We run picking trials in mango orchards and need a tracked robot with an arm that picks the fruit and lays it in a box.
It will work beside our researchers, who write their own control software.

1. We need two machines a year.
2. It picks fruit hanging 1.0 to 1.7 m above the ground, 0.6 to 0.9 m to one side of the vehicle's middle line.
3. The payload at the tool is 3 kg. The tool takes fruit 60 to 90 mm across without bruising it, and parts a woody stem up to 6 mm thick while the fruit is held.
4. The deck carries 1000 N of gear. With that load the vehicle climbs 8° on grass. On the level it does 1.2 m/s.
5. It rides over roots and stones 15 mm high without jolting arm and camera.
6. With the arm raised it is at most 1.1 m long and 1.0 m wide, fruit box included, with 70 mm clear under the hull. It weighs at most 300 kg with fruit.
7. It carries our 15 l box: base 296 x 236 mm, rim 336 x 276 mm, 238 mm high, about 7 kg full, lifted off by hand.
8. It carries our stereo camera, 175 x 43 x 30 mm, with a 1/4-20 socket underneath. We aim it by hand and set its height over at least 150 mm.
9. Other tools must fit the arm: ISO 9409-1-50-4-M6.
10. It works three hours between charges, at up to 45 °C, in showers and sap.
11. A person at either end can stop it. Tracks and arm then hold still, as they do if power fails.
12. The motor control of every arm joint must be open to our software.
13. The maker can machine, cut, bend, weld, cast, forge, mould and print, in metal, plastic and rubber. It can have parts coated and circuit boards assembled, and buys drives, bearings and controls from catalogues.

## Design

**From the fruit back to the shoulder**

The hardest fruit hangs 0.9 m out and 1.7 m up. I put the arm on a low deck, so its shoulder axis lies 636 mm above the ground. A held fruit sits 175 mm ahead of the tool flange, and the flange 105 mm ahead of the fifth joint's axis. With the tool level, the first wrist axis must stand 900 − 280 = 620 mm out and 1700 − 636 − 116 = 948 mm above the shoulder. That is 1133 mm away. Links of 600 and 588 mm give 1188.

Stretched level with 3 kg of fruit, and with estimated link masses, the shoulder needs 9.81 × (13 × 0.3 + 5 × 0.9 + 3.8 × 1.26 + 3 × 1.4 + 3 × 1.47) = 214 N m. The elbow needs about 88 and the first wrist joint about 17; the other two wrist joints need less. The base joint turns about the vertical, so on an 8° slope it sees only 214 × sin 8° = 30 N m, plus acceleration.

A bought arm would be the quick way, but its drives are closed to the researchers. I build the joints from catalogue parts: a strain wave reducer with its own crossed roller bearing, a frameless motor, a spring-applied brake and encoders, with a driver board of our own in each. One joint size throughout would save drawings. But the large reducer, motor and brake weigh 3.4 kg against 0.8 kg for the small set. Three of them in the wrist would add 7.8 kg at about 1.25 m, or 96 N m, and take the shoulder far past its rating. So there are three sizes:

- Base and shoulder: 216 N m rated, 353 peak. The motor gives 2.4 × 120 × 0.8 = 230.
- Elbow: 108 rated, 167 peak; the motor gives 134.
- Wrist: 39 rated, 54 peak; the motor gives 48.

The brakes hold 480, 240 and 96 N m through the gears. The upper arm is a 110 mm tube with a 94 mm bore, which sees 6 MPa in its plain length at the shoulder's peak torque. Links and joints plug into each other and are held by radial screws, with a dowel to clock them.

A large joint housing milled from solid would start as a 10 kg block and end with 5 mm walls. I have the housings and the elbow sand-cast in A356 round one core, and mill only bores, sockets and seats. Tubes, flanges, sleeves and shafts are turned. At two machines a year nothing earns an injection mould, so caps, rain hoods and the tool's slide parts are printed in nylon powder.

**A hull that carries everything overhung**

On rigid rollers, a 15 mm stone under one track tilts the machine by 15/556, and the camera, 1.06 m up, swings 29 mm. I hang three sprung arms on each side instead, so one lifted wheel raises its side by about a third of the stone while only the springs work. Each spring has 95 N/mm on a 75 mm horn, against a wheel 109 mm out. That makes 45 N/mm at the wheel. A jack screw sets the preload, and a rubber buffer ends the travel at about 2000 N.

The pivots stand out from the hull and load its side with up to 490 N m. I use 8 mm S355, where I estimate 230 MPa. At 6 mm that becomes 230 × (8/6)² = 409 MPa, above yield. An 8 kN knock on the idlers gives 8000 × 0.106 = 850 N m, so a 12 mm doubler backs the side there. The rest of the hull's skin is 3 mm S235, laser-cut, bent and, except for lid and trays, welded. A 10 mm bed on two welded rails takes the arm's four M10 bolts.

With its deck load I count 355 kg. An 8° slope, with an assumed rolling resistance of a tenth, needs 355 × 9.81 × (0.139 + 0.1) = 832 N. Two 750 W gearmotors of 43 N m on a 95.5 mm radius give 900 N continuously and 2300 N at peak. At 150 rpm they run 1.5 m/s.

Battery and power parts stand on two trays that drop out of the belly, so deck and arm stay on while these are serviced. Track driver and gearmotors go in from above, before the lid. The controller leaves through the cabinet's front.

**Hold first, then cut**

Pulling or twisting the fruit off would tear the stem, so the tool grips and then cuts. Four flexible fingers of 95 Shore A TPU, with soft rubber pads, share the force; two would press twice as hard for the same total. A 300 N lead screw pushes a four-armed spider 10 mm, which turns the fingers through 29°. Each presses with 300/4 × 20/87 = 17 N. Open, they leave about 122 mm between opposite pads at the fruit's middle.

Blades fixed where they cut would stand 33 mm ahead of the fingertips and reach the leaves first. I put them on a 75 mm stepper slide: drawn back for the approach, then run out over the held fruit. A solenoid shuts one hardened blade against a fixed hook. I estimate 120 N on a 6 mm stem at its full width and 200 N at the end of the cut. At 5 % duty, a pulse of 0.2 s allows one cut every 4 s.

**Leads**

A 48 V and CAN bus runs through the hollow joints from board to board. The tool's own leads run outside, tied to the forearm, so a tool can be changed without opening the wrist. A loop on the deck pays out as the arm turns, and a gland on the cabinet takes the pull.

**Order of work**

The hull is welded and coated first. Then come pivots, gearmotors, swing arms and springs; the track goes on before the outer wheel of each pair. The guards over the sprockets close each side. Lid, trays and the finished cabinet follow. Joints are built and tried on the bench, and the arm is joined from the base outward with the bus threaded through. Tool, outside leads and box come last, and then the camera is aimed.

**Against the brief**

- Picking zone: met for the links. At 1.7 m height the level tool reaches 0.99 m out, and for the nearest, lowest fruit the elbow folds 140° of its 160. Whether the tied leads let the wrist follow throughout has to be worked out.
- Payload: met in the picking zone, where the shoulder needs at most 9.81 × (13 × 0.3 + 5 × 0.62 + 3.8 × 0.69 + 3 × 0.83 + 3 × 0.9) = 145 of its 216 N m. Fully stretched it works at its average rating, too close for estimated masses; weighed parts must settle that. Reaching sideways on the level does not tip it: 214 N m against 255 × 9.81 × 0.278 = 695.
- Fruit size: met, with about 35 to 122 mm between the pads. Grip on a 3 kg load, bruising and 6 mm stems are to be tested. An 8 mm stem may stall the blade.
- Deck load: met. A central 1000 N on a 200 mm strip of the 6 mm deck gives 68 MPa; the cabinet's 5052-H32 sheet yields at about 190.
- Slope and speed: the speed is met, at 1.5 m/s; the slope isn't shown yet. There only 68 N remain at the motors' rated torque, on an assumed rolling resistance, so softer grass draws on their peak. A tow on grass must give the true figure, and may call for a lower gear. Turning on a slope is to be tested.
- Stones: missed at the rear under a full deck load; otherwise to be tested, and doubtful there. The wheels rise 22 mm, the rear ones 17, but the buffers touch after about 9 and 1.5 mm and stiffen the ride. Spread over all wheels, a full deck load uses up to 4 mm of the travel, which can leave the rear 2 mm short. The jack screws can't win that back, since the buffers move with them. Only the rubber damps. The free deck lies behind the arm, though, and gear there rests on the rear wheels alone: on their springs it takes 1000 / (2 × 45) = 11 mm, and a stone then asks for 15 + 11 = 26 mm of rise. Rear buffers 20 mm high, in place of 30, would allow 27. What keeps such a buffer and its jack seat from turning and backing off has to be worked out first, and the model that follows doesn't have them; they must be in it before its release. The plates outside the sprockets already leave room for that rise. With the rear wheels 27 mm up and the front ones 5 mm down on their stops, they would sink 27 + 32 × 151 / 442 = 38 mm. At 222 mm across they would keep 1 mm off the ground; at 196 they keep 52 − 38 = 14.
- Size: met in length and width, at 0.95 m long with the idlers fully forward and 0.90 m wide. The hull is 78 mm clear, or 74 mm under a full deck load spread over all wheels. Gear behind the arm sinks the tail below 70 mm until the jack screws raise it. That miss stays open: whether they reach far enough is to be checked, and if not, they must be longer.
- Mass: about 255 kg by estimate, to be weighed.
- Box: met. Loose on its rubber pads, it could slide off in a hard stop on a slope and drop 7 kg on someone's feet. So the shelf reaches past the box's foot and carries four welded stops round it. They stand 23 mm up the box, low enough to lift it over.
- Camera: met, with 192 mm of height and a ball head.
- Tool flange: met in bolts, recess, pin and rim. At the wrist's own 86 mm a tool could centre only in the recess, so the front 6 mm of the flange are turned down to 63. That costs the saddle behind it about 3 of the 36 mm of its seat.
- Three hours: to be tested. The 1.44 kWh battery allows 480 W on average. Steady level driving with a full deck takes 355 × 9.81 × 0.1 × 1.2 = 418 W before losses, so the share of driving has to be worked out first. The computer has its own 240 Wh pack.
- Heat: to be tested, with a thin margin. At rated torque without a pause and 45 °C outside, I estimate 148 °C at the shoulder's switches against a limit of 150. Long holds at full stretch belong to the brake. If the switches run hotter, their 2 mm heat bridge must be thicker.
- Showers and sap: seals, hoods and gaskets are in place; to be tested.
- Stopping: met on the level. One button is on the pendant at the front and one on the tail; both open the contactor, and all brakes close. On an 8° slope each track's brake must hold 484 × 0.0955 / 2 = 23 N m, which is to be tested.
- Open joint control: not met yet. The boards are our own, but their software is still to be written.
- Two a year: met without injection moulds.

Some other limits remain. Only the controller keeps the arm off box, cabinet and sprocket guards and protects the outside leads, which allow two wrist joints a quarter turn each way. The last joint turns only ±78° with this tool on. A rule to keep hands off the plates outside the sprockets won't save a hand that slips, so each plate turns under a fixed sheet guard, which three screws hold to posts on the side plate. The guard is open below, 52 mm above the ground, to let dirt out, and the tracks themselves run bare, so hands still stay away while they are live. A rule isn't enough here either: covers for the tracks, and a way to keep people clear of arm and blades, must be drawn and agreed with the researchers before release.

design.py (build123d, millimetres) builds the pieces and their assembly, and ends with product, the parts list, where each made piece names the folder of its shop programs. Its other words: bodies: what moves as one, the first standing still; joins: how the copies of a body hold; joints: a tree, each at 0 in the pose drawn; stops: copies that meet at the end of a range; loops: pins that close a linkage; couples: gears, screws, belts and cables; springs: their two ends; cables: drawn only; order: each copy with the way it comes from, and how far; show: about six seconds of the product at work; bends: pressed aside as the other moves; carries: the load of its use; yearly: how many are made in a year; spec: the ratings, loads, sizes and flows of such a product; drives: what moves each axis; tools: tool points with their payload. Part 1 of 6:

FILE: design.py
"""Tracked mango picker: sprung chassis, six-axis arm, stereo camera, and a tool that grasps the fruit and cuts its stem."""

import functools
import math
from collections import defaultdict
from types import SimpleNamespace as Sizes

from build123d import *


# ---------------------------------------------------------------- hull
HULL_HALF, HULL_TOP, BELLY_Z = 172, 447, 85
SIDE_T, SKIN_T, SKIN_BEND = 8, 3, 4  # the sides carry every axle overhung: up to 490 N m at a pivot, and 850 at an idler, where they are doubled
HULL_IN = HULL_HALF - SIDE_T
TOP_X, NOSE_X, KEEL_X = 319, 433, 362
NOSE_TOP, NOSE_LOW = 340, 213
HATCH_X, BELLY_X = 280, 320  # where the end panels stop, above and below
FLOOR_Z = BELLY_Z + SKIN_T
END_SECTION = [(HATCH_X, HULL_TOP), (TOP_X, HULL_TOP), (NOSE_X, NOSE_TOP), (NOSE_X, NOSE_LOW), (KEEL_X, BELLY_Z), (BELLY_X, BELLY_Z)]
LID_T, LID_LIP, DECK_T = 3, 24, 6
DECK_Z = HULL_TOP + LID_T + DECK_T
LID_SCREWS = [(x, y) for x in (-296, 296) for y in (-140, 140)]
ARM_X = 50
BED_LENGTH, BED_T, RAIL = 220, 10, 20  # plate and rails that take the arm's moment into the hull
BED_SCREWS = [(x, y) for x in (-90, 90) for y in (RAIL / 2 - HULL_IN, HULL_IN - RAIL / 2)]
DECK_SCREWS = [(ARM_X + x, y) for x in (-95, 95) for y in (-120, 120)]
LOOM_HOLE, CABLE_HOLE = (-95, 60), 44  # where the cables rise from the hull to the cabinet
LOOM = {  # place and size of each
    "stop": (1, -12, 4), "coil": (9, -8, 4), "tracks": (-7, -13, 3), "radio": (6, 1, 3), "48 V": (-12, -5, 6), "0 V": (-11, 5, 6), "24 V": (-1, -3, 4), "red": (1, 13, 4), "blue": (7, 9, 2), "black": (13, 5, 4)}
TAIL_SLOPE = math.degrees(math.atan2(HULL_TOP - NOSE_TOP, NOSE_X - TOP_X))
AERIALS = [(35, -75), (35, 45)]  # down the tail's slope, and across
TAIL_STOP, TAIL_SWITCH, TAIL_SOCKET = (95, -110), (95, 110), (110, -35)
TAIL_BREAKERS = {"Charge breaker": ((115, 3), 15), "Converter breaker": ((115, 33), 10), "Arm breaker": ((115, 63), 30)}  # place and amperes
SWITCH_DEPTH, SWITCH_STUD, BREAKER_DEPTH, BREAKER_TAB = 52, 12, 44, 9  # their terminals
CHARGE_POLES = {"plus": (0, 6), "minus": (0, -6), "loop in": (6, 0), "loop out": (-6, 0)}  # on the back of the charge socket

# ---------------------------------------------------------------- running gear; a lane is measured outward from a track's middle
TRACK_Y, TRACK_W, TRACK_T, TRACK_LINKS = 278, 150, 11, 36
TREAD_H, GUIDE_H, GUIDE_LANES = 9, 20, (20, 35)
HULL_LANE = HULL_HALF - TRACK_Y
WHEEL_D, WHEEL_W, ROLLER_D, TWIN_LANE = 160, 32, 96, 55
WHEEL_RECESS, WHEEL_HOLES = (56, 134, 6), (6, 26, 96)  # hub, rim, depth; count, diameter, circle
WHEEL_BEARING = (25, 47, 16)  # 3005-2RS
CIRCLIP = Sizes(groove=49.5, slot=1.85, t=1.75, width=4.4, lug=6.4, gap=8)  # DIN 472 47 x 1.75
PRESS, BUSH_PRESS, LIP = 0.02, 0.045, 0.5  # interference of bearings, of bushes, and of a seal's lip on its shaft
AXLE_WASHER, STUB_FOOT, JOURNAL = (13, 32, 5), (60, 16), WHEEL_BEARING[0] - 0.03
STUB_NECK, STUB_FLATS = (50, 28), (41, 11)
AXLE_Z = TREAD_H + TRACK_T + WHEEL_D / 2
IDLER, ROLLER, SPROCKET = (-398, 250), (175, 345), (328, 150)
TENSION_TRAVEL, LUG, TENSION_SCREW = (-8, 18), (20, 22), 60  # the idler's way forward and back
# Four M10 clamp the idler's slide, the hull's side and its doubler with 112 kN, which keeps them shut up to 1600 N m. A knock of 8 kN on the idlers gives 850.
IDLER_SLIDE = Sizes(x=(-30, 95), h=120, t=15, corner=20, neck=44, spigot=38, bolts=[(x, y) for x in (4, 60) for y in (-40, 40)])
DOUBLER = Sizes(x=(-12, 118), h=116, t=12, corner=14)
PIVOT_X, PIVOT_Z, ARM_REACH = (-156, 68), 182, 109
SWING_T, SWING_LANE, LEG_W, BOSS_D, HORN_H, HORN_W, PLAY = 15, 27.5, 46, 62, 75, 24, 0.4
# In a skid turn an arm tilts its hub with 54 N m, which is 6.5 MPa at the edges of its two bushes.
HUB_D, HUB_L, BUSH_D, BUSH_L, HUB_SEAL, THRUST_WASHER = 42, 53, 32, 15, 4, (26, 44, 1.5)
POST, POST_GAP, POST_LANE = 30, 112, 45
SEAT_T, SEAT_PILOT, DROOP = 4, (37, 5), 2.5
JACK_L, JACK_REACH, JACK_POCKET = 70, 10, (12.5, 20)  # the M12 that preloads a spring: its length, how far it holds its seat off the post, and its pocket there
DROOP_STOP, DROOP_LANE = (30, 4), 40  # tube and wall
# A spring of 95 N/mm gives its wheel 180 N at the droop stop and 390 N at ride height. With its buffer it gives 2000 N at the end of the travel, five times the weight.
ROAD_SPRING = Sizes(wire=8, outer=54, coils=4.5, free=89, fitted=POST_GAP - POST / 2 - JACK_REACH - SEAT_T)
# A rubber buffer stands in each spring: its height, and the swing that squeezes it by a third. The rear arms stop sooner.
BUFFERS, BUFFER_D, BUFFER_STUD, BUFFER_FOOT = {"Buffer": (25, 11), "Long buffer": (30, 8.5)}, 25, 18, 36
SKIRT_LANE, SKIRT_T = 67, 3
STAR_TEETH, STAR_D, STAR_T, STAR_LANE, STAR_PILOT, STAR_PCD = 10, 180, 12, 22, 30, 60
STAR_TURN, STAR_POCKET = -38, (26.4, 11)  # width and corner of a pocket, in which a lug rolls in and out freely
DRUM_HOLLOW, KEY_DEPTH = (82, 146, 30), 4
DRUM_D, DRUM_LANE, KEEPER_D, KEEPER_FLATS, KEEPER_CORNER, KEEPER_T = 160, 78, 196, 162, 50, 5
GUARD = Sizes(d=212, t=4, rim=14, lane=94, posts=[(110, 172), (198, 122), (198, 172)])  # over each keeper plate; its rim stays outside the track's edge
DRIVE_D, DRIVE_PCD, GEARBOX_D, GEARBOX_W, KEY = 25, 90, 110, 90, (8, 7, 50)  # key DIN 6885 A
DRIVE_BEARING, DRIVE_BEARING_LANE, DRIVE_SEAL = (25, 52, 15), -74, (32, 52, 7)  # 6205
DRIVE_FLOAT = 2  # the gearbox alone locates the shaft; the 6205 slides this far each way in its housing, whatever the hull's plate measures
DRIVE_HOLE, DRIVE_NOSE, DRIVE_PILOT = 60, 6.5, (50, 6)  # the housing's nose reaches through the hull's side and takes the gearbox's spigot
GEARBOX_LANE = HULL_LANE - SIDE_T
KEY_LANE = GEARBOX_LANE - GEARBOX_W / 2
CHEVRON = Sizes(tips=(-119, -53, 13), z=257, run=32, rise=33, w=9)  # cut through each side plate

# ---------------------------------------------------------------- what the hull hides
BATTERY, BATTERY_X, BATTERY_SCREWS = (180, 250, 170), -162, [(x, y) for x in (-70, 70) for y in (-105, 105)]
BULKHEAD_X, BULKHEAD_TOP = [BATTERY_X - SKIN_T / 2 + s * (BATTERY[0] + SKIN_T + 10) / 2 for s in (-1, 1)], 380
BULKHEAD_HOLES = [(s * 130, 330) for s in (-1, 1)]
DRIVER, DRIVER_Z, DRIVER_SCREWS = (190, 130, 50), 320, [(y, z) for y in (-80, 80) for z in (-50, 50)]
FLOOR_UNITS = {"Contactor": (30, (56, 66, 70)), "Converter": (122, (74, 100, 32)), "Receiver": (210, (36, 54, 16))}
CONVERTER = {"48 V in": 1, "0 V in": 1 / 3, "0 V out": -1 / 3, "24 V out": -1}  # its terminals, from side to side
UNIT_SCREW, COVER_H, DRAIN_D = 18, 24, 4.5
TRAY_GASKET = 1  # squeezed by a fifth
UNIT_Z = BELLY_Z - 0.8 * TRAY_GASKET
# Two trays shut openings in the belly and come down with what stands on them, so that deck and arm stay on.
BATTERY_TRAY = Sizes(x=BATTERY_X, opening=(BATTERY[0] + 4, BATTERY[1] + 6), plate=(234, 272), screws=[(x, y) for x in (-108, 108) for y in (-115, 0, 115)], m=6, holes=[(BATTERY_X + x, y) for x, y in BATTERY_SCREWS])
POWER_TRAY = Sizes(x=102, opening=(276, 220), plate=(290, 262), screws=[(x, y) for x in (-125, 0, 125) for y in (-122, 122)], m=4, holes=[(x, s * UNIT_SCREW) for x, _ in FLOOR_UNITS.values() for s in (-1, 1)])

# ---------------------------------------------------------------- cabinet, shelves and what stands on them
DECK_HALF, DECK_ENDS = 172, (-322, 316)
CABINET_X, CABINET_HALF, ROOF_Z, WALL_T, ROOF_T = (-318, -132), 152, 776, 2, 3
TRAY_END, TRAY_Z = 200, 536
PANEL_T, PANEL_GAP, PANEL_SCREWS = 2, 36, [(-302, -140), (-302, 140)]
GLAND_AT, GLAND_D, GLAND_H = (-12, 700), 25, 26
GLAND_LEADS = [(0, -4.5, 5), (-5, -1, 2.2), (5, -1, 2.2), (-2.5, 4, 4), (3, 4, 3)]  # place and size of each
CONTROLLER, CONTROLLER_X, CONTROLLER_FOOT = (150, 280, 150), -227, (14, 3)
CONTROLLER_SCREWS = [(CONTROLLER_X + s * (CONTROLLER[0] + CONTROLLER_FOOT[0]) / 2, y) for s in (-1, 1) for y in (-126, 126)]
COMPUTER, COMPUTER_Y = (110, 110, 60), 70
# The back has two slots under rain hoods: the low one for the controller's plugs, the high one for the computer's cables and the warm air.
PLUG_SLOT, AIR_SLOT = (45, DECK_Z + 45), (8, 630)  # across and up
HOOD = Sizes(slot=(150, 26), depth=40, wall=3, skirt=4, fall=6, flange=14, screws=[(-85, 6), (85, 6)])
SOCKETS = {name: PLUG_SLOT[0] + 25 * (k - 2.5) for k, name in enumerate(("Ethernet", "tracks", "stop", "supply", "arm", "pendant"))}  # of the controller
PORTS = {"camera": 36, "Ethernet": 54, "supply": 72}  # of the computer
TOOL_BOARD, TOOL_BOARD_Y, TOOL_BOARD_HOLES = (90, 70), -75, [(x, y) for x in (-40, 40) for y in (-30, 30)]
TOOL_PLUGS = {"supply": (-22, 27), "computer": (-2, 27), "gripper": (20, 27), "solenoid": (-22, -27), "stepper": (0, -27), "home": (20, -27)}
PENDANT, PENDANT_AT, PENDANT_TILT, PENDANT_TURN = (176, 250, 42), (-318, 10, 847), 22, 6
PENDANT_SCREWS, BRACKET_W, BRACKET_T = [(x, y) for x in (0, 50) for y in (-35, 35)], 110, 4
BRACKET_SCREWS = [(x, y) for x in (45, 66) for y in (-45, 45)]
STAGE_X, STAGE_L, STAGE_W, STAGE_H = -170, 300, 48, 16
DOVETAIL, RACK, PINION_D = Sizes(foot=8, neck=24, angle=60, play=0.05), (6, 4), 8
CARRIAGE = Sizes(length=54, top=30, plate=(60, 4), screws=[(x, y) for x in (-19, 19) for y in (-14, 14)])
STAGE_KNOB, STAGE_CLAMP = (26, 13, 22), (14, 8, 5)  # diameter and length of each knob, and how far it stands off
MAST_Y, SHELF_Z = 56, 926
# Each axis: where its carriage stands along the rail, its travel between two stop screws, and the rail's own screws. The cross slide stops short of the pendant.
CROSS = Sizes(name="cross", at=MAST_Y + CARRIAGE.length / 2, travel=(-25, 32), screws=(-120, 0, 120))
LIFT = Sizes(name="lift", at=SHELF_Z - ROOF_Z - CARRIAGE.top - (STAGE_L + CARRIAGE.length) / 2, travel=(-20, 172), screws=(-122, -92))
MAST_BRACKET = (38, 70)  # foot and upright
CAMERA_SHELF, CAMERA_SHELF_T, SHELF_RIB, CAMERA_POST = (60, 180), 7, (5, 64), (34, 56, 152)  # the post's diameter, height and reach
BALL_HEAD = Sizes(d=36, h=44, top=26, ball=24, centre=36, neck=8, plate=(32, 6), knob=(26, 12), knob_z=22, screw=6, tilt=25)
BALL_HEAD_H, CAMERA, CAMERA_BASELINE, CAMERA_TURN = 66, (175, 43, 30), 120, 14
SHELF_T, PAD = 4, (40, 90, 2)  # rubber pads keep bin and handset from sliding
BIN_SHELF = Sizes(x=(-100, 232), reach=504, top=450, window=True, bolts=[(x, 404) for x in (-25, 65, 155)], pads=[(x, y) for x in (-32, 162) for y in (-292, -386)])
HANDSET_SHELF = Sizes(x=(-365, -255), reach=292, top=392, window=False, bolts=[(x, 356) for x in (-340, -280)], pads=[(x, 245) for x in (-342, -278)])
BIN_AT, BIN_TURN, BIN_RIM, BIN_FOOT, BIN_H, BIN_WALL, LINER_T = (66, -366), -8, (336, 276), (296, 236), 238, 2, 5
BIN_STOP = Sizes(length=100, t=4, h=25, play=3)  # one on each side of the bin's foot, between its ribs
PACK, PACK_X, PACK_Z, PACK_LID, PACK_RIB = (170, 118, 102), -233, 472, 40, 7
PACK_PLUG, PACK_CAP = (-58, -2), (-64, 40)  # on its lid
PACK_SCREWS = [(x, 32) for x in (-55, 55)]  # along it and up
PACK_PLATE_T, PACK_PLATE_SCREWS = 6, [(-35, 146), (55, 146), (113, 27)]
HANDSET, HANDSET_AT, HANDSET_TURN = (168, 112, 40), (-288, 260), -8
GIMBALS, GIMBAL_D, HANDSET_DISPLAY = [(s * 52, -6) for s in (-1, 1)], 46, (72, (30, 50))

# ---------------------------------------------------------------- arm
SHOULDER_H, UPPER_ARM, FOREARM, FLANGE_REACH = 180, 600, 588, 105
J1_SWING = (-120, 108)  # the working limits in the controller: the bare joint turns 360 each way, but on the vehicle the shoulder meets the cabinet just beyond these
J6_SWING = 78  # the bare joint turns 360 each way; this is the range with the tool on, whose saddle reaches back over the wrist and meets it
POSE = (-4, -65, 102, -42, 3, 0)  # J1 to J6, from the upright arm
BASE_D, BASE_PCD, BASE_FOOT = 200, 175, 22
SEAM, CAST_FILLET, FIT, CAP_WALL, CAP_GRIP = 1.5, 4, 0.05, 2.5, 3
POST_PCD, STANDOFF_H, SHORT_STANDOFF_H, BOARD_T, DRIVER_T, RATIO = 54, 10, 6, 1.6, 2.4, 120
STANDOFF_STUD = {STANDOFF_H: 6, SHORT_STANDOFF_H: 8}
GASKET_W, WAVE_H = 2, 2  # foam under the caps, which is squeezed by a third; working height of the rotors' wave washers
CAP_LUG = Sizes(d=10, length=11, seat=7.5, sunk=2.7, peg=7.2, tube=9.2, grip=8)  # three in each wrist housing; the cap's pegs stand in their seats
CAP_BEAD = (3, 0.6)  # round the edge of a wrist's cap: width and height
END_FLOAT, STOP_STEP = 0.2, 2  # a rotor's way forward until its front bearing meets a step in the output flange
TUBE_BEARING, CARRIER_T, CARRIER_H, READER_D, TUBE_PRESS = (20, 27, 4), 2, 5, 62, 0.03  # 6704 at the cable tube's free end
RING_PRESS = 0.03  # the encoder rings hold by their fit alone: r6 seats in H7 bores
REAR_PLAY = 0.01  # H6 seat of the rotor's rear bearing: only its inner ring is pressed, so that it keeps its clearance
# At J1 to J3 a bent bar leads the heat of the driver's switches past brake and encoder into the motor's sleeve. It lies this gap off the board, and reaches in to its tip.
HEAT_BRIDGE = Sizes(angle=225, w=30, t=2, gap=3.5, tip=16.5, play=0.5, foot=11, screw=7, screws=(-7, 7))
THERMAL_PAD = Sizes(x=(-24, -4), y=(-23.5, -9), corner=10.5, t=4)  # on the board, over switches and shunts; the cut corner clears the encoder's carrier
LEAD_ANGLE, LEAD_NOTCH = -30, 15  # the motor's plug passes through this notch in its sleeve
DOWEL, DOWEL_TIGHT, DOWEL_FREE = (4, 8), 3.98, 4.02  # a pin clocks each spigot in its socket, and the upper arm's tube in its flare
# Each job has its own keyed connector. All lie flat on the board: width, height, length from the pins with the plug in, and pitch of the wires
CONNECTORS = {
    "XT60": Sizes(w=15.6, h=8.4, length=29, pitch=7.2, poles=2, pin=2.7, wire=4, piece="Trunk connector", rating="2 poles, 30 A, 60 A at peak", grams=7),
    "XT30": Sizes(w=10.2, h=5.2, length=22, pitch=5, poles=2, pin=1.9, wire=2.4, piece="Bus connector", rating="2 poles, 15 A, 30 A at peak", grams=2.5),
    "MR30": Sizes(w=12.2, h=5.2, length=22, pitch=3.5, poles=3, pin=1.9, wire=2, piece="Motor connector", rating="3 poles, 15 A, 30 A at peak", grams=3),
    "GH2": Sizes(w=5.8, h=4.4, length=6.5, pitch=0, wire=2, piece="CAN connector", rating="2 poles, 1 A", grams=0.2),
    "GH8": Sizes(w=13.3, h=4.4, length=6.5, pitch=0, wire=2, piece="Encoder connector", rating="8 poles, 1 A", grams=0.5),
    "PH2": Sizes(w=8, h=5.5, length=10, pitch=0, wire=2, piece="Brake connector", rating="2 poles, 2 A", grams=0.5)}
# The sockets face the cap: connector, place of its pins, and the way its plug leaves
LARGE_BOARD = Sizes(name="Driver board", d=110, hole=18, round=59, notch=0, sockets={
    "tube": ("XT60", (-22, 38), 300), "branch": ("XT60", (16, 9), 0), "elbow": ("XT30", (14, -38), 0), "motor": ("MR30", (20, -11.5), 0),
    "tube CAN": ("GH2", (-20, 6), -17), "branch CAN": ("GH2", (39, 23), 30), "encoder": ("GH8", (-4, -45), 265), "brake": ("PH2", (4, 42), 85)})
SMALL_BOARD = Sizes(name="Small driver board", d=72, hole=14, round=38.3, notch=11.5, sockets={
    "tube": ("XT30", (-15.7, 27.2), 300), "branch": ("XT30", (6, 12.3), 0), "motor": ("MR30", (7, -11.5), 0),
    "tube CAN": ("GH2", (17, 1), 180), "branch CAN": ("GH2", (25.5, 1), 0), "encoder": ("GH8", (0, -25.7), 270), "brake": ("PH2", (2, 22.2), 85)})


def joint(**given):
    """One size of joint. z = 0 is the seam with the next link, +z the way out, +x the branch. The inside is."""
    j = Sizes(**given)
    j.seat_z = j.flange_z - j.flange_t  # the reducer lies on the sleeve here
    j.ring_z = j.seat_z - j.sleeve_t  # and the sleeve on the housing's ring
    j.stack_z = j.reducer_z - 2 - j.winding - j.stack
    j.floor_z = j.stack_z - j.winding - 2
    j.back_z = j.floor_z - j.bearing[2] - 3
    j.brake_z = j.back_z - j.brake_h
    j.reader_z = j.brake_z - STANDOFF_H - BOARD_T
    j.tube_z = j.reader_z - CARRIER_H
    j.board_z = j.reader_z - CARRIER_T - SHORT_STANDOFF_H
    return j


# A socket takes a spigot: outside, band seat, bore, depth; count, thread and length of its radial screws.
LARGE_SOCKET = Sizes(d=145, seat=142, bore=132, depth=14, count=12, m=5, screw=12, wall=8)
MEDIUM_SOCKET = Sizes(d=114, seat=111, bore=102, depth=12, count=8, m=4, screw=10, wall=7)
FOREARM_SOCKET = Sizes(d=95, seat=92, bore=83, depth=12, count=8, m=4, screw=10, wall=7.5)
SMALL_SOCKET = Sizes(d=86, seat=83, bore=76, depth=10, count=8, m=3, screw=8, wall=6)
# rated is the reducer's permissible average torque. Each motor gives more: at 0.8 through the gears 230, 134 and 48 N m.
LARGE = joint(
    name="Large", size=32, d=149, wall=5, nose=80, branch=92, rear=-158, cap=13, slant=0, socket=LARGE_SOCKET, cap_ring=126, cap_pcd=135, cap_screws=6, gasket=1.5,
    reducer_d=142, pcd=132, count=12, m=5, screw=25, out_z=-8, flange_z=-20, flange_t=11, reducer_z=-52, body_d=116, out_d=100, out_bore=62, out_pcd=82, out_screw=16,
    cam_d=80, cam_z=(-36, -24), cam_bore=38, cam_pcd=47, cam_m=4, cam_screw=20, hub_d=55, sleeve_t=5, sleeve_d=107, ring_t=14, ring_bore=120,
    motor_d=100, stack=15, winding=6, motor_bore=75, rotor_bore=62, rim=2.5, lead_r=44, slots=24, torque=2.4, amps=11, bearing=(35, 47, 7), bearing_name="6807",
    shaft_bore=24, tail_d=32, flats=29, ring_seat=28, tube=(22, 18), brake_d=78, brake_h=20, brake_pcd=68, brake_m=4, brake_screw=25, brake_torque=4,
    tube_seat=20, seal=(63, 5), preload=120, board=LARGE_BOARD, bridged=True, rated=216, peak=353, speed=120, grams=dict(reducer=(1350, 650, 220), stator=510, rotor=177, brake=(480, 60), bearing=30))
MEDIUM = joint(
    name="Medium", size=25, d=120, wall=4.5, nose=64, branch=76, rear=-126, cap=12, slant=0, socket=MEDIUM_SOCKET, cap_ring=96, cap_pcd=106, cap_screws=4, gasket=1.5,
    reducer_d=110, pcd=102, count=12, m=4, screw=20, out_z=-7, flange_z=-17, flange_t=9, reducer_z=-44, body_d=90, out_d=78, out_bore=48, out_pcd=63, out_screw=14,
    cam_d=63, cam_z=(-31, -21), cam_bore=28, cam_pcd=38, cam_m=3, cam_screw=16, hub_d=45, sleeve_t=4, sleeve_d=91, ring_t=12, ring_bore=92,
    motor_d=85, stack=13, winding=5.5, motor_bore=63, rotor_bore=51, rim=2.2, lead_r=37, slots=18, torque=1.4, amps=9, bearing=(25, 37, 7), bearing_name="6805",
    shaft_bore=18, tail_d=24.6, flats=22, ring_seat=21.5, tube=(16, 12), brake_d=66, brake_h=16, brake_pcd=54, brake_m=3, brake_screw=25, brake_torque=2,
    tube_seat=14, seal=(52, 4), preload=100, board=SMALL_BOARD, bridged=True, rated=108, peak=167, speed=150, grams=dict(reducer=(620, 300, 100), stator=335, rotor=120, brake=(290, 35), bearing=22))
SMALL = joint(
    name="Small", size=17, d=90, wall=4, nose=54, branch=62, rear=-86, cap=30, slant=24, socket=SMALL_SOCKET, cap_ring=82, cap_pcd=78, cap_screws=3, gasket=2.4,
    reducer_d=80, pcd=74, count=8, m=3, screw=16, out_z=-6, flange_z=-14, flange_t=7, reducer_z=-35, body_d=66, out_d=58, out_bore=38, out_pcd=48, out_screw=12,
    cam_d=44, cam_z=(-25, -17), cam_bore=22, cam_pcd=28, cam_m=2.5, cam_screw=12, hub_d=35, sleeve_t=3, sleeve_d=65, ring_t=10, ring_bore=66,
    motor_d=60, stack=10, winding=4.5, motor_bore=43, rotor_bore=33, rim=1.8, lead_r=25, slots=18, torque=0.5, amps=5.5, bearing=(20, 32, 7), bearing_name="6804",
    shaft_bore=16, tail_d=19.6, flats=18.2, ring_seat=18, tube=(15, 12), brake_d=62, brake_h=12, brake_pcd=54, brake_m=3, brake_screw=16, brake_torque=0.8,
    tube_seat=14, seal=(42, 4), preload=65, board=SMALL_BOARD, bridged=False, rated=39, peak=54, speed=180, grams=dict(reducer=(270, 130, 40), stator=140, rotor=54, brake=(180, 20), bearing=18))
ELBOW = Sizes(d=114, nose=56, branch=96, swell=3, socket=FOREARM_SOCKET, front=MEDIUM_SOCKET)  # the wall is 9 at the sockets, and thinner by the swell between them
ELBOW_RELIEF = 14  # the band's groove beside the branch takes a 6 mm cutter
# A link is a tube with a flare at its lower end: tube, bore, the flare's length and its socket, the socket at the far end. The upper arm's flare is bonded on.
UPPER_LINK = Sizes(d=110, bore=94, flare=62, near=LARGE_SOCKET, far=MEDIUM_SOCKET, length=UPPER_ARM - LARGE.branch - MEDIUM.branch)
FORE_LINK = Sizes(d=86, bore=68, flare=32, near=FOREARM_SOCKET, far=SMALL_SOCKET, length=FOREARM - ELBOW.branch - SMALL.branch)
LAP, WIDE_BAND, BAND_STRETCH = 25, 11, 0.01

# ---------------------------------------------------------------- tool; y runs forward from the flange's face, z toward the scissors
FLANGE_PCD, FLANGE_RECESS, RECESS_DEPTH, FLANGE_DOWEL = 50, 31.5, 6, (6, 7)  # ISO 9409-1-50-4-M6
FLANGE_HOLLOW = (64, 37)  # diameter and depth, behind the flange's face
FLANGE_RIM = (63, 6)  # diameter and length, for tools that centre on the outside
DOWEL_SLOT = Sizes(w=6.02, run=1, depth=5.3, angle=-45)  # it points at the spigot, so that the dowel only clocks the adapter
COLLAR_D, COLLAR_Y, COLLAR_SCREW_Y = 110, (-39, -3), -20
SADDLE_W, SADDLE_Y, SADDLE_Z = 56, (-107, 22), (34, 56)
ADAPTER_D, ADAPTER_T, BODY_D, BODY_BORE, CAGE_BORE, BODY_END = 68, 10, 56, 48, 44, 84
BODY_SEAMS, SEAM_SIZE = (21, 47), (1, 0.5)  # where, and width and depth
BULK_Y, SERVO, SERVO_PCD = (42, 46), (42, 22), 32
SERVO_LEAD_Y, LEAD_SOCKET, ELBOW_PLUG = 15.5, (6, 8, 14), (9, 17, 22)  # thread, diameter and height; diameter, height and reach
PLUG_KEY = (4.5, 3.5, 5)  # the plug's keyed insert
KEY_BLOCK = Sizes(w=26, y=(0.5, 15.5), step=10.5, outer=41, seat=32, flat=27, screws=(-8.5, 8.5))  # seat and flat: radii of the flats on adapter and body
KEY_FLAT_END = KEY_BLOCK.y[1] + 0.5
SPIDER_Y, SPIDER_T, SPIDER_R, SPIDER_W, SPIDER_TIP, GRIP_TRAVEL = 50, 8, 47, 8, 5, 10
SLOT_PLAY, NOSE_T, FORK_DEPTH = 0.4, 8, 9
NUT, NUT_PCD = (22, 3.5, 10.2, 12), 16  # Tr8 nut: flange and its thickness, barrel and its length
HINGE_R, HINGE_Y, LINK_T, CRANK, FINGER_OPEN, PIN_D = 34, 88, 12, 20, 12, 3
LINK_EYE, LINK_BAR, LINK_FORK, FORK_PLAY = 9, 6, 7, 0.3
PIN_SEAT = PIN_D - 0.02  # reamed, so that an m6 pin is tight
KNUCKLE_W, FINGER_W, FINGER_ROOT, FINGER_X, FINGER_TIP, PAD_T = 25, 18, (21, 31), (5, 37), (127, 8), 3
FINGER_SCREWS, RIB_PITCH, PAD_RIDGE = [(13, 26), (29, 26)], 11, (9, 1.8)
LINK_END = (HINGE_R + CRANK * math.cos(math.radians(FINGER_OPEN)), HINGE_Y - CRANK * math.sin(math.radians(FINGER_OPEN)))
LINK_L = math.dist(LINK_END, (SPIDER_R, SPIDER_Y + SPIDER_T / 2))
SLIDE_TRAVEL, SLIDE_W, SLIDE_Y, SLIDE_Z, SCREW_Z = 75, 50, (-122, -2), (90, 98), 78
ROD_D, ROD_X, ROD_L, ROD_BUSH = 6, 18, 122, (6, 10, 10)
GLUE_ROOM = 0.3  # round rods and bushes in the printed pieces; they align each other while the epoxy sets
LUG_Y, LEG_Y = (-104, -96), (-2, 8)
SLIDE_SCREWS = [(0, -100), (0, -60), (8, LUG_Y[1] + SLIDE_TRAVEL + 2.75)]  # the head of the last is the slider's stop
STEPPER = Sizes(side=42.3, length=40, pitch=31, pilot=22, screw=104, lead=8)  # NEMA 17
BOX_W, BOX_Y, BOX_TOP, BOX_WALL = 52, (-52, 42), 156, 4
BOX_SCREWS = [(x, y) for x in (-8, 8) for y in (-40, -4)]
BOX_HOLES = [sum(BOX_Y) / 2 + 9.5 * (k - 4 + (k > 3)) for k in range(8)]
SOLENOID = Sizes(y=(-50, 33), z=(105, 155), axis=130, coil=35, plunger=16, stroke=10, pin_y=83, pin=5, tail=(6, 8, 18))  # the tail's diameter and length, and its M4 end
TAIL_PLATE, TAIL_BUFFER, TAIL_CAP = Sizes(w=16, z=(100, 146), t=2), 9, (7, 13)
TAIL_Y = SOLENOID.y[0] - SOLENOID.tail[1]
BOX_ROWS, SPRING_WASHER = (148, 116), (16.2, 22, 2)
RETURN_SPRING = Sizes(wire=1.2, outer=19.5, coils=6, free=60, fitted=SOLENOID.pin_y - SOLENOID.pin / 2 - SPRING_WASHER[2] - SOLENOID.y[1])
# The plunger's pin runs straight back in a slot of the hook, square to a lever of 18 to 22 on the blade, which closes by 30 degrees and passes the hook's edge
# 1.2 before the plunger is home. The hook's heel bears on the solenoid's frame, so the pull is closed through steel and shifts nothing.
# A stem lies in the hook's hollow, 17 from the pivot. After spring and friction (0.15), one of 6, the thickest it is meant for, gets 120 N at its full width and 200 N at the end.
BLADE_T, BLADE_PIVOT, BLADE_OPEN, HOOK_TURN, BEVEL, BACK_BEVEL = 6, (-18, 81), -2, -29, 26, 40
HOOK_PLATE, HOOK_T = 5, 4.9  # the hook is ground on the face that the blade runs on
# Edges and backs are arcs through three points, about the pivot. The land is what the bevels leave of a back, or of the hook's edge.
BLADE_EDGE, BLADE_BACK, BLADE_LAND = [(0, 11), (-1, 48), (-6, 86)], [(-7.5, 86), (-16.5, 45), (-13, 11)], 3
HOOK_EDGE, HOOK_BACK, HOOK_LAND = [(-4.5, 74), (-0.3, 42), (0, 14)], [(11, 17), (9.5, 45), (0.5, 75)], 3
HOOK_SCREWS, TONGUE_T, TONGUE_Y, SLOT_W, BLADE_PLAY = [(-10, 49), (10, 49)], 8, 56, SOLENOID.pin + 0.2, 0.05
HOOK_Z = SLIDE_Z[1] + TONGUE_T
BLADE_Z = HOOK_Z + HOOK_T
LEAD_PLUG = (14, 10, 34)  # it hangs in the solenoid's leads beside the wrist

# ---------------------------------------------------------------- features
X, Y, Z = Vector(1, 0, 0), Vector(0, 1, 0), Vector(0, 0, 1)
UP = (Align.CENTER, Align.CENTER, Align.MIN)
CUT = Mode.SUBTRACT
PITCH = {2: 0.4, 2.5: 0.45, 3: 0.5, 4: 0.7, 5: 0.8, 6: 1, 8: 1.25, 10: 1.5, 12: 1.75, 16: 2}
CLEAR = {2.5: 2.9, 3: 3.4, 4: 4.5, 5: 5.5, 6: 6.6, 8: 9, 10: 11, 12: 13, 16: 17.5}
CLINCH = {4: (5.4, 7.9), 5: (6.4, 8.7)}  # shank, body


def polar(r, angle, z=0):
    return Vector(r * math.cos(math.radians(angle)), r * math.sin(math.radians(angle)), z)


def circle_of(pcd, count, z=0, start=0):
    return [polar(pcd / 2, start + 360 * k / count, z) for k in range(count)]


def level(points, z):
    return [(p[0], p[1], z) for p in points]


def frame(origin, z, x=None):
    return Plane(origin=origin, x_dir=x, z_dir=z).location


def spot(at, *point):
    return (at * Pos(*point)).position


def heading(at, way):
    return spot(at, Vector(way)) - at.position


def outline(points, plane=Plane.XY):
    """A closed sketch through points (u, v). A third number rounds that corner, or chamfers it if negative."""
    corners = []
    for before, p, after in zip(points[-1:] + points[:-1], points, points[1:] + points[:1]):
        here, size = Vector(*p[:2]), p[2] if len(p) > 2 else 0
        a, b = (Vector(*before[:2]) - here).normalized(), (Vector(*after[:2]) - here).normalized()
        half = math.radians(a.get_angle(b)) / 2
        leg = size / math.tan(half) if size > 0 else -size
        crown = here + (a + b).normalized() * (size / math.sin(half) - size) if size > 0 else None
        corners.append((here + a * leg, crown, here + b * leg))
    edges = []
    for (start, crown, end), following in zip(corners, corners[1:] + corners[:1]):
        if (end - start).length > 1e-6:
            edges.append(Edge.make_line(start, end) if crown is None else Edge.make_three_point_arc(start, crown, end))
        if (following[0] - end).length > 1e-6:
            edges.append(Edge.make_line(end, following[0]))
    face = Face(Wire(edges))
    return plane.from_local_coords(face if face.normal_at().Z > 0 else -face)


def turned(points, mode=Mode.ADD):
    """Revolves a section of points (diameter, z) about z."""
    revolve(outline([(p[0] / 2, *p[1:]) for p in points], Plane.XZ), Axis.Z, mode=mode)


def rods(points, d, length, way=Z, mode=Mode.ADD):
    with Locations(*[Plane(origin=p, z_dir=way) for p in points]):
        Cylinder(d / 2, length, align=UP, mode=mode)


def disc(d, z0, z1, mode=Mode.ADD):
    rods([(0, 0, z0)], d, z1 - z0, mode=mode)


def holes(points, d, depth, way=-Z):
    rods(points, d, depth, way, CUT)


def tapped(points, m, depth, way=-Z):
    """Blind threads, with the tap drill's run-out under them."""
    holes(points, m, depth, way)
    holes(points, round(m - PITCH[m], 1), depth + 2.5 * PITCH[m], way)


def sunk(points, m, depth, way=-Z, under=0):
    """Countersunk holes for ISO 10642 screws, whose heads lie `under` below the face."""
    holes(points, CLEAR[m], depth, way)
    with Locations(*[Plane(origin=p, z_dir=way) for p in points]):
        Cone(1.12 * m + under, CLEAR[m] / 2, 1.12 * m + under - CLEAR[m] / 2, align=UP, mode=CUT)


def block(xs, ys, zs, radius=0, mode=Mode.ADD):
    """A box between two values on each axis, with its upright edges rounded, or chamfered if negative."""
    (x0, x1), (y0, y1), (z0, z1) = [(-v / 2, v / 2) if isinstance(v, (int, float)) else sorted(v) for v in (xs, ys, zs)]
    extrude(outline([(x, y, radius) for x, y in ((x0, y0), (x1, y0), (x1, y1), (x0, y1))], Plane.XY.offset(z0)), z1 - z0, mode=mode)


def bent(points, t, radius, plane):
    """The section of a bent sheet: one face runs through the points, and the metal lies to their right."""
    line = [Vector(*p) for p in points]
    ways = [(b - a).normalized() for a, b in zip(line, line[1:])]
    near, far = [], []
    for p, a, b in zip(line, ways[:1] + ways, ways + ways[-1:]):
        turn, mitre = a.cross(b).Z, (a + b).cross(Z) / (1 + a.dot(b))
        sizes = (0, 0) if abs(turn) < 1e-6 else (radius, radius + t) if turn > 0 else (radius + t, radius)
        near.append((p.X, p.Y, sizes[0]))
        far.append(((p + mitre * t).X, (p + mitre * t).Y, sizes[1]))
    return outline(near + far[::-1], plane)


def threads(points, m, depth, way=-Z):
    """The tapped holes of a bought unit."""
    return [{"male": False, "d": m, "pitch": PITCH[m], "from": Vector(p), "to": Vector(p) + way * depth} for p in points]


def stud(d, z0, z1, pitch=None, male=True):
    """A thread on a piece's own axis."""
    return [{"male": male, "d": d, "pitch": pitch or PITCH[d], "from": [0, 0, z0], "to": [0, 0, z1]}]


# ---------------------------------------------------------------- standard parts; screws are class 8.8, and get thread locker where no nut locks them
CAP_HEAD = {2.5: (4.5, 2), 3: (5.5, 2.5), 4: (7, 3), 5: (8.5, 4), 6: (10, 5), 8: (13, 6), 10: (16, 8), 12: (18, 10)}  # head, key
BUTTON_HEAD = {3: (5.7, 2), 4: (7.6, 2.5), 5: (9.5, 3), 6: (10.5, 4), 8: (14, 5)}
LOCK_NUT = {4: (7, 3.2, 5), 5: (8, 4.7, 6.2), 6: (10, 5.2, 7), 8: (13, 6.8, 9.2), 12: (18, 10.8, 14.4)}  # flats, hexagon, height
BOLT_HEAD = {8: (13, 5.3), 10: (16, 6.4), 12: (18, 7.5), 16: (24, 10)}  # flats, height


def hexagon(flats, z0, z1, mode=Mode.ADD):
    extrude(outline([tuple(p)[:2] for p in circle_of(flats / math.cos(math.pi / 6), 6)], Plane.XY.offset(z0)), z1 - z0, mode=mode)


def make_screw(m, length):  # ISO 4762
    head, key = CAP_HEAD[m]
    with BuildPart() as screw:
        turned([(0, -length), (m, -length, -0.1 * m), (m, 0), (head, 0), (head, m, -0.1 * m), (0, m)])
        hexagon(key, 0.45 * m, m, CUT)
    return screw.part


def make_button_screw(m, length):  # ISO 7380
    head, key = BUTTON_HEAD[m]
    with BuildPart() as screw:
        turned([(0, -length), (m, -length, -0.1 * m), (m, 0), (head, 0), (head, 0.1 * m), (0.85 * head, 0.33 * m), (1.25 * key, 0.55 * m), (0, 0.55 * m)])
        hexagon(key, 0.2 * m, m, CUT)
    return screw.part


def make_sunk_screw(m, length):  # ISO 10642
    with BuildPart() as screw:
        turned([(0, -length), (m, -length, -0.1 * m), (m, -0.62 * m), (2.24 * m, 0), (0, 0)])
        hexagon(BUTTON_HEAD[m][1], -0.44 * m, 0, CUT)
    return screw.part


def make_bolt(m, length):  # ISO 4017
    with BuildPart() as bolt:
        turned([(0, -length), (m, -length, -0.1 * m), (m, 0), (0, 0)])
        hexagon(BOLT_HEAD[m][0], 0, BOLT_HEAD[m][1])
    return bolt.part


def make_nut(m):  # ISO 10511
    flats, body, height = LOCK_NUT[m]
    with BuildPart() as nut:
        hexagon(flats, 0, body)
        disc(0.93 * flats, body, height)
        Hole(m / 2)
    return nut.part


def make_thin_nut(m):  # ISO 4035
    with BuildPart() as nut:
        hexagon(LOCK_NUT[m][0], 0, m / 2)
        Hole(m / 2)
    return nut.part


def make_clinch_nut(m):
    with BuildPart() as nut:
        turned([(m, -0.9), (CLINCH[m][0], -0.9), (CLINCH[m][0], 0), (CLINCH[m][1], 0), (CLINCH[m][1], 2), (m, 2)])
    return nut.part


def make_ring(bore, d, height, z=0, edge=0):
    """Washers, bushes, spacers, bands, inserts, and springs as they stand fitted."""
    with BuildPart() as ring:
        turned([(bore, z, -edge), (d, z, -edge), (d, z + height, -edge), (bore, z + height, -edge)])
    return ring.part


def make_pin(d, length):
    with BuildPart() as pin:
        turned([(0, 0), (d, 0, -0.1 * d), (d, length, -0.1 * d), (0, length)])
    return pin.part


def race(bearing):
    return bearing[0] + 0.32 * (bearing[1] - bearing[0])


def raceway(d, width, play=0):
    """Where the balls lie in the inner ring, from front to back."""
    return [(d + play, 0.7 * width - play), (d - 1 + play, 0.6 * width - play), (d - 1 + play, 0.4 * width + play), (d + play, 0.3 * width + play)]


def make_inner_ring(bearing):
    bore, _, width = bearing
    with BuildPart() as ring:
        turned([(bore, 0, -0.04 * width), (bore, width, -0.04 * width), (race(bearing), width), *raceway(race(bearing), width), (race(bearing), 0)])
    return ring.part


def make_outer_ring(bearing):
    """With its balls and seals, which stand back from the faces."""
    bore, d, width = bearing
    inner, lip = race(bearing) + 0.1, d - 0.3 * (d - bore)
    with BuildPart() as ring:
        turned([(inner, 0.3), (lip, 0.3), (lip, 0), (d, 0, -0.3), (d, width, -0.3), (lip, width), (lip, width - 0.3), (inner, width - 0.3), *raceway(race(bearing), width, 0.1)])
    return ring.part


def make_standoff(height):
    with BuildPart() as standoff:
        hexagon(5.5, 0, height)
        disc(3, -STANDOFF_STUD[height], 0)
        holes([(0, 0, height)], 3, min(height - 1, 8))
    return standoff.part


def make_spring(spring):
    return make_ring(spring.outer - 2 * spring.wire, spring.outer, spring.fitted)


# ---------------------------------------------------------------- hull
ACROSS = Plane.XZ  # sketches in x and z; their depth runs to -y
TAIL_FACE = frame((TOP_X, 0, HULL_TOP), Z.rotate(Axis.Y, TAIL_SLOPE), X.rotate(Axis.Y, TAIL_SLOPE))
POSTS = [(x + POST_GAP, PIVOT_Z + HORN_H) for x in PIVOT_X]
DRIVE_SCREWS = circle_of(DRIVE_PCD, 4, start=45)
DROOP_Z = PIVOT_Z - (LEG_W + DROOP_STOP[0]) / 2 / math.cos(math.atan2(PIVOT_Z - AXLE_Z, ARM_REACH) + math.radians(DROOP))
TENSION_LUG = (IDLER[0] + IDLER_SLIDE.x[1] + TENSION_TRAVEL[1] + LUG[0] / 2 + 5, IDLER[1])


def make_hull_side(shelf):
    """Flat, in x and height. The two sides differ in the holes for their shelves. Both faces stay bare under the axles' feet and washers."""
    half = [(x, z, SKIN_BEND + SKIN_T) for x, z in END_SECTION[1:-1]]
    with BuildPart() as side:
        extrude(outline(half + [(-x, z, r) for x, z, r in half[::-1]]), SIDE_T)
        holes([(x, PIVOT_Z, SIDE_T) for x in PIVOT_X], CLEAR[16], SIDE_T)
        holes([(*ROLLER, SIDE_T)], CLEAR[12], SIDE_T)
        holes([(IDLER[0] + x, IDLER[1] + y, SIDE_T) for x, y in IDLER_SLIDE.bolts], CLEAR[10], SIDE_T)
        holes(level([(SPROCKET[0] + p.X, SPROCKET[1] + p.Y) for p in DRIVE_SCREWS] + shelf.bolts, SIDE_T), CLEAR[8], SIDE_T)
        holes([(*SPROCKET, SIDE_T)], DRIVE_HOLE, SIDE_T)
    return side.part


def make_end_panel(tail):
    with BuildPart() as panel:
        extrude(bent(END_SECTION, SKIN_T, SKIN_BEND, ACROSS), HULL_IN, both=True)
        holes(level(LID_SCREWS[2:], HULL_TOP), CLINCH[5][0], SKIN_T)
        for points, d in ((AERIALS, 6.5), ([TAIL_STOP, TAIL_SWITCH, TAIL_SOCKET], 22.3), ([p for p, _ in TAIL_BREAKERS.values()], 12.3)) if tail else ():
            holes([spot(TAIL_FACE, *p) for p in points], d, SKIN_T, heading(TAIL_FACE, -Z))
    return panel.part


def make_belly():
    with BuildPart() as belly:
        block(2 * BELLY_X, 2 * HULL_IN, (0, SKIN_T))
        for tray in (BATTERY_TRAY, POWER_TRAY):
            length, width = tray.opening
            block((tray.x - length / 2, tray.x + length / 2), width, (0, SKIN_T), 4, CUT)
            holes([(tray.x + x, y, SKIN_T) for x, y in tray.screws], CLINCH[5][0], SKIN_T)
    return belly.part


def make_tray(tray):
    with BuildPart() as plate:
        block(*tray.plate, (0, SKIN_T), 8)
        holes(level(tray.screws, SKIN_T), CLEAR[5], SKIN_T)
        holes([(x - tray.x, y, SKIN_T) for x, y in tray.holes], CLEAR[tray.m], SKIN_T)
        holes([(s * (tray.opening[0] / 2 - 3), s * (tray.opening[1] / 2 - 4), SKIN_T) for s in (-1, 1)], DRAIN_D, SKIN_T)
    return plate.part


def make_tray_gasket(tray):
    with BuildPart() as gasket:
        block(*tray.plate, (0, TRAY_GASKET), 8)
        block(*tray.opening, (0, TRAY_GASKET), 4, CUT)
        holes(level(tray.screws, TRAY_GASKET), CLEAR[5], TRAY_GASKET)
    return gasket.part

def make_pad():
    with BuildPart() as pad:
        block(*PAD[:2], (0, PAD[2]), 3)
    return pad.part


def make_bulkhead():
    """Flat, in y and height."""
    with BuildPart() as wall:
        block(2 * HULL_IN, (FLOOR_Z, BULKHEAD_TOP), (0, SKIN_T))
        block(220, (120, 250), (0, SKIN_T), 30, CUT)
        holes(level(BULKHEAD_HOLES, SKIN_T), CABLE_HOLE, SKIN_T)
        holes([(y, DRIVER_Z + z, SKIN_T) for y, z in DRIVER_SCREWS], CLEAR[5], SKIN_T)
    return wall.part


def make_bed_rail():
    with BuildPart() as rail:
        block(BED_LENGTH, RAIL, (-RAIL, 0))
        holes([(x, 0, 0) for x, _ in BED_SCREWS[::2]], 8, RAIL)
    return rail.part


def make_arm_bed():
    with BuildPart() as bed:
        block(BED_LENGTH, 2 * HULL_IN - 2, (0, BED_T), 5)
        sunk(level(BED_SCREWS, BED_T), 8, BED_T)
        holes(circle_of(BASE_PCD, 4, BED_T, 45), 10, BED_T)
        holes([(x - ARM_X, y, BED_T) for x, y in DECK_SCREWS], 6, BED_T)
        holes([(0, 0, BED_T)], 110, BED_T)
    return bed.part


def deck_holes(t):
    """What lid and deck have in common."""
    holes([p + X * ARM_X for p in circle_of(BASE_PCD, 4, t, 45)], CLEAR[10], t)
    holes(level(DECK_SCREWS, t), CLEAR[6], t)
    holes(level([(ARM_X, 0), LOOM_HOLE], t), CABLE_HOLE, t)


def make_lid():
    """Its ends lap over the sloping panels. It is bedded on sealant."""
    lip, x = polar(LID_LIP, -TAIL_SLOPE), TOP_X + 1
    with BuildPart() as lid:
        extrude(bent([(x + lip.X, lip.Y), (x, 0), (-x, 0), (-x - lip.X, lip.Y)], LID_T, SKIN_BEND, ACROSS), HULL_HALF, both=True)
        deck_holes(LID_T)
        holes(level(LID_SCREWS, LID_T), CLEAR[5], LID_T)
    return lid.part


def make_grommet(panel):
    """It lines a cable hole, and its lip springs out behind the panel."""
    d, low = CABLE_HOLE, -panel
    with BuildPart() as grommet:
        turned([(d - 5, 3, 1), (d + 8, 3, 1), (d + 8, 0), (d, 0), (d, low), (d + 2, low), (d - 1, low - 3), (d - 5, low - 3, 1)])
    return grommet.part


def make_loom_seal():
    """A grommet with a raised membrane that closes round each cable."""
    with BuildPart() as seal:
        add(make_grommet(DECK_T + LID_T))
        turned([(0, 2), (CABLE_HOLE, 2), (CABLE_HOLE, 6, -2), (0, 6)])
        for x, y, d in LOOM.values():
            holes([(x, y, 6)], d, 4)
    return seal.part


def make_tension_lug():
    side, height = LUG
    with BuildPart() as lug:
        block(side, side, (0, height))
        holes([(side / 2, 0, height / 2)], 8, side, -X)
    return lug.part


def make_doubler():
    """About the idler's axle. It is welded inside the hull's side, spreads the idler's moment, and has the threads of its bolts."""
    with BuildPart() as plate:
        block(DOUBLER.x, DOUBLER.h, (0, DOUBLER.t), DOUBLER.corner)
        holes(level(IDLER_SLIDE.bolts, DOUBLER.t), 10, DOUBLER.t)
    return plate.part


def make_bin_stop():
    """A flat bar on edge. The face toward the bin lies on x = 0."""
    with BuildPart() as stop:
        block((0, BIN_STOP.t), BIN_STOP.length, (0, BIN_STOP.h), 1)
    return stop.part


def make_shelf(shelf):
    """x runs out from the hull's side, y along it."""
    length, middle = shelf.x[1] - shelf.x[0], sum(shelf.x) / 2
    with BuildPart() as plate:
        extrude(bent([(0, shelf.top - 62), (0, shelf.top), (shelf.reach - HULL_HALF, shelf.top)], SHELF_T, SHELF_T + 1, ACROSS), length / 2, both=True)
        holes([(0, x - middle, z) for x, z in shelf.bolts], CLEAR[8], SHELF_T, X)
        if shelf.window:
            block((100, shelf.reach - HULL_HALF - 50), length - 190, (shelf.top - SHELF_T, shelf.top), 20, CUT)
    return plate.part


# ---------------------------------------------------------------- running gear; z of each piece runs outward along its axle
ROAD_WHEELS = [(PIVOT_X[0] - ARM_REACH, AXLE_Z), (PIVOT_X[1] - ARM_REACH, AXLE_Z), (PIVOT_X[1] + ARM_REACH, AXLE_Z)]
TRACK_WHEELS = [(SPROCKET, STAR_D / 2), (ROAD_WHEELS[2], WHEEL_D / 2), (ROAD_WHEELS[0], WHEEL_D / 2), (IDLER, WHEEL_D / 2), (ROLLER, ROLLER_D / 2)]
TWIN_IN, TWIN_OUT = TWIN_LANE - WHEEL_BEARING[2] / 2, TWIN_LANE + WHEEL_BEARING[2] / 2
SWING_IN, SWING_OUT = SWING_LANE - SWING_T / 2, SWING_LANE + SWING_T / 2
PIVOT_SHOULDER = 2 * SWING_LANE + THRUST_WASHER[2] / 2
SPACERS = {
    "Short spacer": TWIN_IN - SWING_OUT, "Long spacer": TWIN_IN + SWING_IN, "Idler spacer": 2 * TWIN_IN,
    "Front pivot spacer": SKIRT_LANE - THRUST_WASHER[2] / 2, "Outer pivot spacer": SKIRT_LANE - PIVOT_SHOULDER,
    "Drive spacer": DRIVE_BEARING_LANE - GEARBOX_LANE}


def track_wraps():
    """For each wheel that the track goes round, clockwise: centre, radius, and the angles at which it runs on and off."""
    offs = [math.degrees(math.atan2(b[1] - a[1], b[0] - a[0]) + math.acos((r - s) / math.dist(a, b))) for (a, r), (b, s) in zip(TRACK_WHEELS, TRACK_WHEELS[1:] + TRACK_WHEELS[:1])]
    return [(Vector(*centre), r, on, on - (on - off) % 360) for (centre, r), on, off in zip(TRACK_WHEELS, offs[-1:] + offs[:-1], offs)]


def track_face(offset):
    wraps, edges = track_wraps(), []
    for (centre, r, on, off), (ahead, s, _, _) in zip(wraps, wraps[1:] + wraps[:1]):
        edges.append(Edge.make_three_point_arc(*[centre + polar(r + offset, a) for a in (on, (on + off) / 2, off)]))
        edges.append(Edge.make_line(centre + polar(r + offset, off), ahead + polar(s + offset, off)))
    return -Face(Wire(edges)) if Face(Wire(edges)).normal_at().Z < 0 else Face(Wire(edges))


def track_stations(shift=0):
    """A plane at each link, or a share of a link further, on the track's inside, with y outward."""
    wraps, runs = track_wraps(), []
    for (centre, r, on, off), (ahead, s, _, _) in zip(wraps, wraps[1:] + wraps[:1]):
        a, b = centre + polar(r, off), ahead + polar(s, off)
        runs.append((math.radians(on - off) * (r + TRACK_T / 2), lambda f, c=centre, r=r, on=on, off=off: (c + polar(r, on + f * (off - on)), on + f * (off - on))))
        runs.append(((b - a).length, lambda f, a=a, b=b, off=off: (a + (b - a) * f, off)))
    pitch, stations = sum(length for length, _ in runs) / TRACK_LINKS, []
    for k in range(TRACK_LINKS):
        left = k * pitch + (math.radians(wraps[0][2] - STAR_TURN) * (STAR_D + TRACK_T) / 2 + shift * pitch) % pitch  # the lugs lie in the star wheel's pockets
        for length, along in runs:
            if left <= length:
                point, angle = along(left / length)
                stations.append(Plane(point, x_dir=polar(1, angle - 90), z_dir=Z))
                break
            left -= length
    return stations


def make_track():
    tread, half = TRACK_T + TREAD_H, TRACK_W / 2
    with BuildPart() as link:
        extrude(outline([(-9, 7), (9, 7), (6, tread - 2), (-6, tread - 2)]), half, both=True)  # cross bar
        extrude(outline([(-17, 6), (17, 6), (13, tread), (-13, tread)]), 17, both=True)  # middle block
        for z in (GUIDE_LANES[0], -GUIDE_LANES[1]):
            extrude(outline([(-13, 3), (-4, -GUIDE_H), (4, -GUIDE_H), (13, 3)], Plane.XY.offset(z)), GUIDE_LANES[1] - GUIDE_LANES[0])
    with BuildPart() as rib:
        extrude(outline([(-2.6, 9), (2.6, 9), (1.8, TRACK_T + 2), (-1.8, TRACK_T + 2)]), half, both=True)
    with BuildPart() as track:
        extrude(track_face(TRACK_T), half, both=True)
        extrude(track_face(0), half, both=True, mode=CUT)
        add([solid.moved(station.location) for station in track_stations() for solid in link.solids()])
        add([rib.part.moved(station.location) for shift in (1 / 3, 1 / 2, 2 / 3) for station in track_stations(shift)])
        block(2000, (-50, 0), 2 * TRACK_W, mode=CUT)  # the ground flattens the tread
    return track.part


def wheel_rim(d):
    return d - (WHEEL_D - WHEEL_RECESS[1] if d == WHEEL_D else 18)


def make_wheel_blank(d):
    half, seat, width = WHEEL_W / 2, WHEEL_BEARING[1] - PRESS, WHEEL_BEARING[2]
    with BuildPart() as blank:
        turned([(seat, -half, -0.8), (d, -half, -2), (d, half, -2), (42, half, -0.5), (42, width / 2), (seat, width / 2)])
    return blank.part


def make_circlip():
    outer = CIRCLIP.groove / 2
    with BuildPart() as ring:
        disc(CIRCLIP.groove, 0, CIRCLIP.t)
        holes([(0, -0.2 * CIRCLIP.width, CIRCLIP.t)], 2 * (outer - 0.8 * CIRCLIP.width), CIRCLIP.t)
        block(CIRCLIP.gap + 10, (2.4 - outer, CIRCLIP.lug - outer), (0, CIRCLIP.t), 1)  # lugs
        block(CIRCLIP.gap, (-outer - 1, 0), (0, CIRCLIP.t), mode=CUT)
        holes([(s * (CIRCLIP.gap / 2 + 2.5), 3.9 - outer, CIRCLIP.t) for s in (-1, 1)], 2.5, CIRCLIP.t)
    return ring.part
